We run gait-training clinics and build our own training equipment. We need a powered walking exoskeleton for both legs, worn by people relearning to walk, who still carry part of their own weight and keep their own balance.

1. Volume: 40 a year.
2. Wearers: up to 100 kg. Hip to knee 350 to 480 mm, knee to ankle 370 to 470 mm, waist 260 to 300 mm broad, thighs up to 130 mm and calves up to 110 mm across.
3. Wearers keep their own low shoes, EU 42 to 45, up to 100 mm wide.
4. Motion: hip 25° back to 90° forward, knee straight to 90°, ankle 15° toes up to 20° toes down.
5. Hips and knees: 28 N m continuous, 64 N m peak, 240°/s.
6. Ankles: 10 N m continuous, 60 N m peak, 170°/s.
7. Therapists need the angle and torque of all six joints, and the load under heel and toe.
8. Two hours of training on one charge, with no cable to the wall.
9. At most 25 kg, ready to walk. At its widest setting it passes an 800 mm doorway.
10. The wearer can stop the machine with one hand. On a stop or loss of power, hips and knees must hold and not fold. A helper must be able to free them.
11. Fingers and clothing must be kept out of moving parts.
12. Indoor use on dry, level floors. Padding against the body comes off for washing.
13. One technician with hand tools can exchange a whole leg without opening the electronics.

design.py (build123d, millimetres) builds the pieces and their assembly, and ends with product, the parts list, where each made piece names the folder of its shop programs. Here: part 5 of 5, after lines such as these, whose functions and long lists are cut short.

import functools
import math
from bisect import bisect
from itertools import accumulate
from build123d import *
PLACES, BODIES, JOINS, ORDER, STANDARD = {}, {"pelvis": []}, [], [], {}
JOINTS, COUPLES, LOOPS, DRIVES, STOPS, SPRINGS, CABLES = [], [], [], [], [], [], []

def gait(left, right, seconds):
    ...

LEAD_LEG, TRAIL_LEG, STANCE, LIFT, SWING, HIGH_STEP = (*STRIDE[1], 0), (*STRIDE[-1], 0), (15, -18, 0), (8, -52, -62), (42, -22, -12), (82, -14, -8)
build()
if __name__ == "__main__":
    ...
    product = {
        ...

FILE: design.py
        # Rails: 36 V, 30 A fuse, from the battery to the power board. Behind both stop relays, the drive bus: 36 V, 8 A a leg, a 20 A fuse a leg.
        #   The servos share 20 A a leg for a second, so peak torque and top speed aren't given at all three joints at once.
        #   A third relay, which the stop button drops too, fills the bus through a fuse and 10 ohms, and feeds the brake line: 36 V, 0.45 A.
        #   5 V, 3 A, from the power board's converter behind the power button: computer, inertial unit, relay coils.
        #   12 V, 0.2 A and 3.3 V, 0.1 A on each servo board: gate drivers, controller, angle sensors. 5 V from each ankle servo: its sensors.
        # Bus lead, 6 across, of FEP cores: four of 1 mm2 (1.7 across, two for each rail) and four of 0.14 mm2 (CAN pair, brake line, release line).
        #   Power board, leg socket, loop to the hip cover, hip board, knee board, ankle servo, which terminates the pair.
        #   In each drum the same cores (continuous-flex, class 6 strands) leave the sheath unbroken, and are fused side by side to a flat cable of 1.7 x 10.5,
        #   which rolls as a clock spring. The sheath's ends are potted and clipped, so the round lead doesn't flex.
        # Hip and knee motors (7 A rated, 20 A peak): the servo board's bridge, three leads to the MR30 plug. Their encoders are on that board.
        # Brakes (0.11 A) and winding thermistors: the servo board's brake output and input, leads to the PH plug.
        # Ankle motor (3 A rated, 16 A peak): the ankle servo, three leads to its MR30 plug. Motor encoder with thermistor, spring encoder, potentiometer: a lead and a GH plug each.
        # Ankle encoder: the ankle servo, GH plug and lead down the outer bar. Heel and toe sensors: soldered to the ankle encoder's two inputs, taped in the foot plate's bend.
        # Stop button: two closed contacts in the relay coils, four cores in the left loop; opening either cuts the drive bus, the precharge and the brake line.
        # Release button (0.45 A): from the battery by its own fuse, two leads; frees hips and knees while a helper holds it, with the machine stopped or off.
        #   It has the only two-pole PH plug, so the latching power button can't be plugged in to hold the brakes open.
        # Braking resistor (4.4 A): the power board's chopper, two leads. Charge socket (42 V, 2 A): fuse and diode to the battery.
        #   The charge lead has the only three-pole XH plug, with the middle pole empty, so it fits neither button's socket.
        "cables": CABLES,
        "order": ORDER,
        "show": [gait(STANCE, LIFT, 0.7), gait(STANCE, SWING, 0.6), gait(TRAIL_LEG, LEAD_LEG, 0.7), gait(LIFT, STANCE, 0.7), gait(SWING, STANCE, 0.6),
                 gait(HIGH_STEP, STANCE, 1.1), gait(LEAD_LEG, TRAIL_LEG, 1.4)],
        "balances": True,
        "carries": [{"on": ["Insole-1", "Insole-2"], "newtons": 1000}],
        "spec": {"grams": 20000, "volts": 36, "run_hours": 2,
                 "loads": [{"joint": drive["joint"], "newton_metres": drive["peak"]} for drive in DRIVES]},
    }
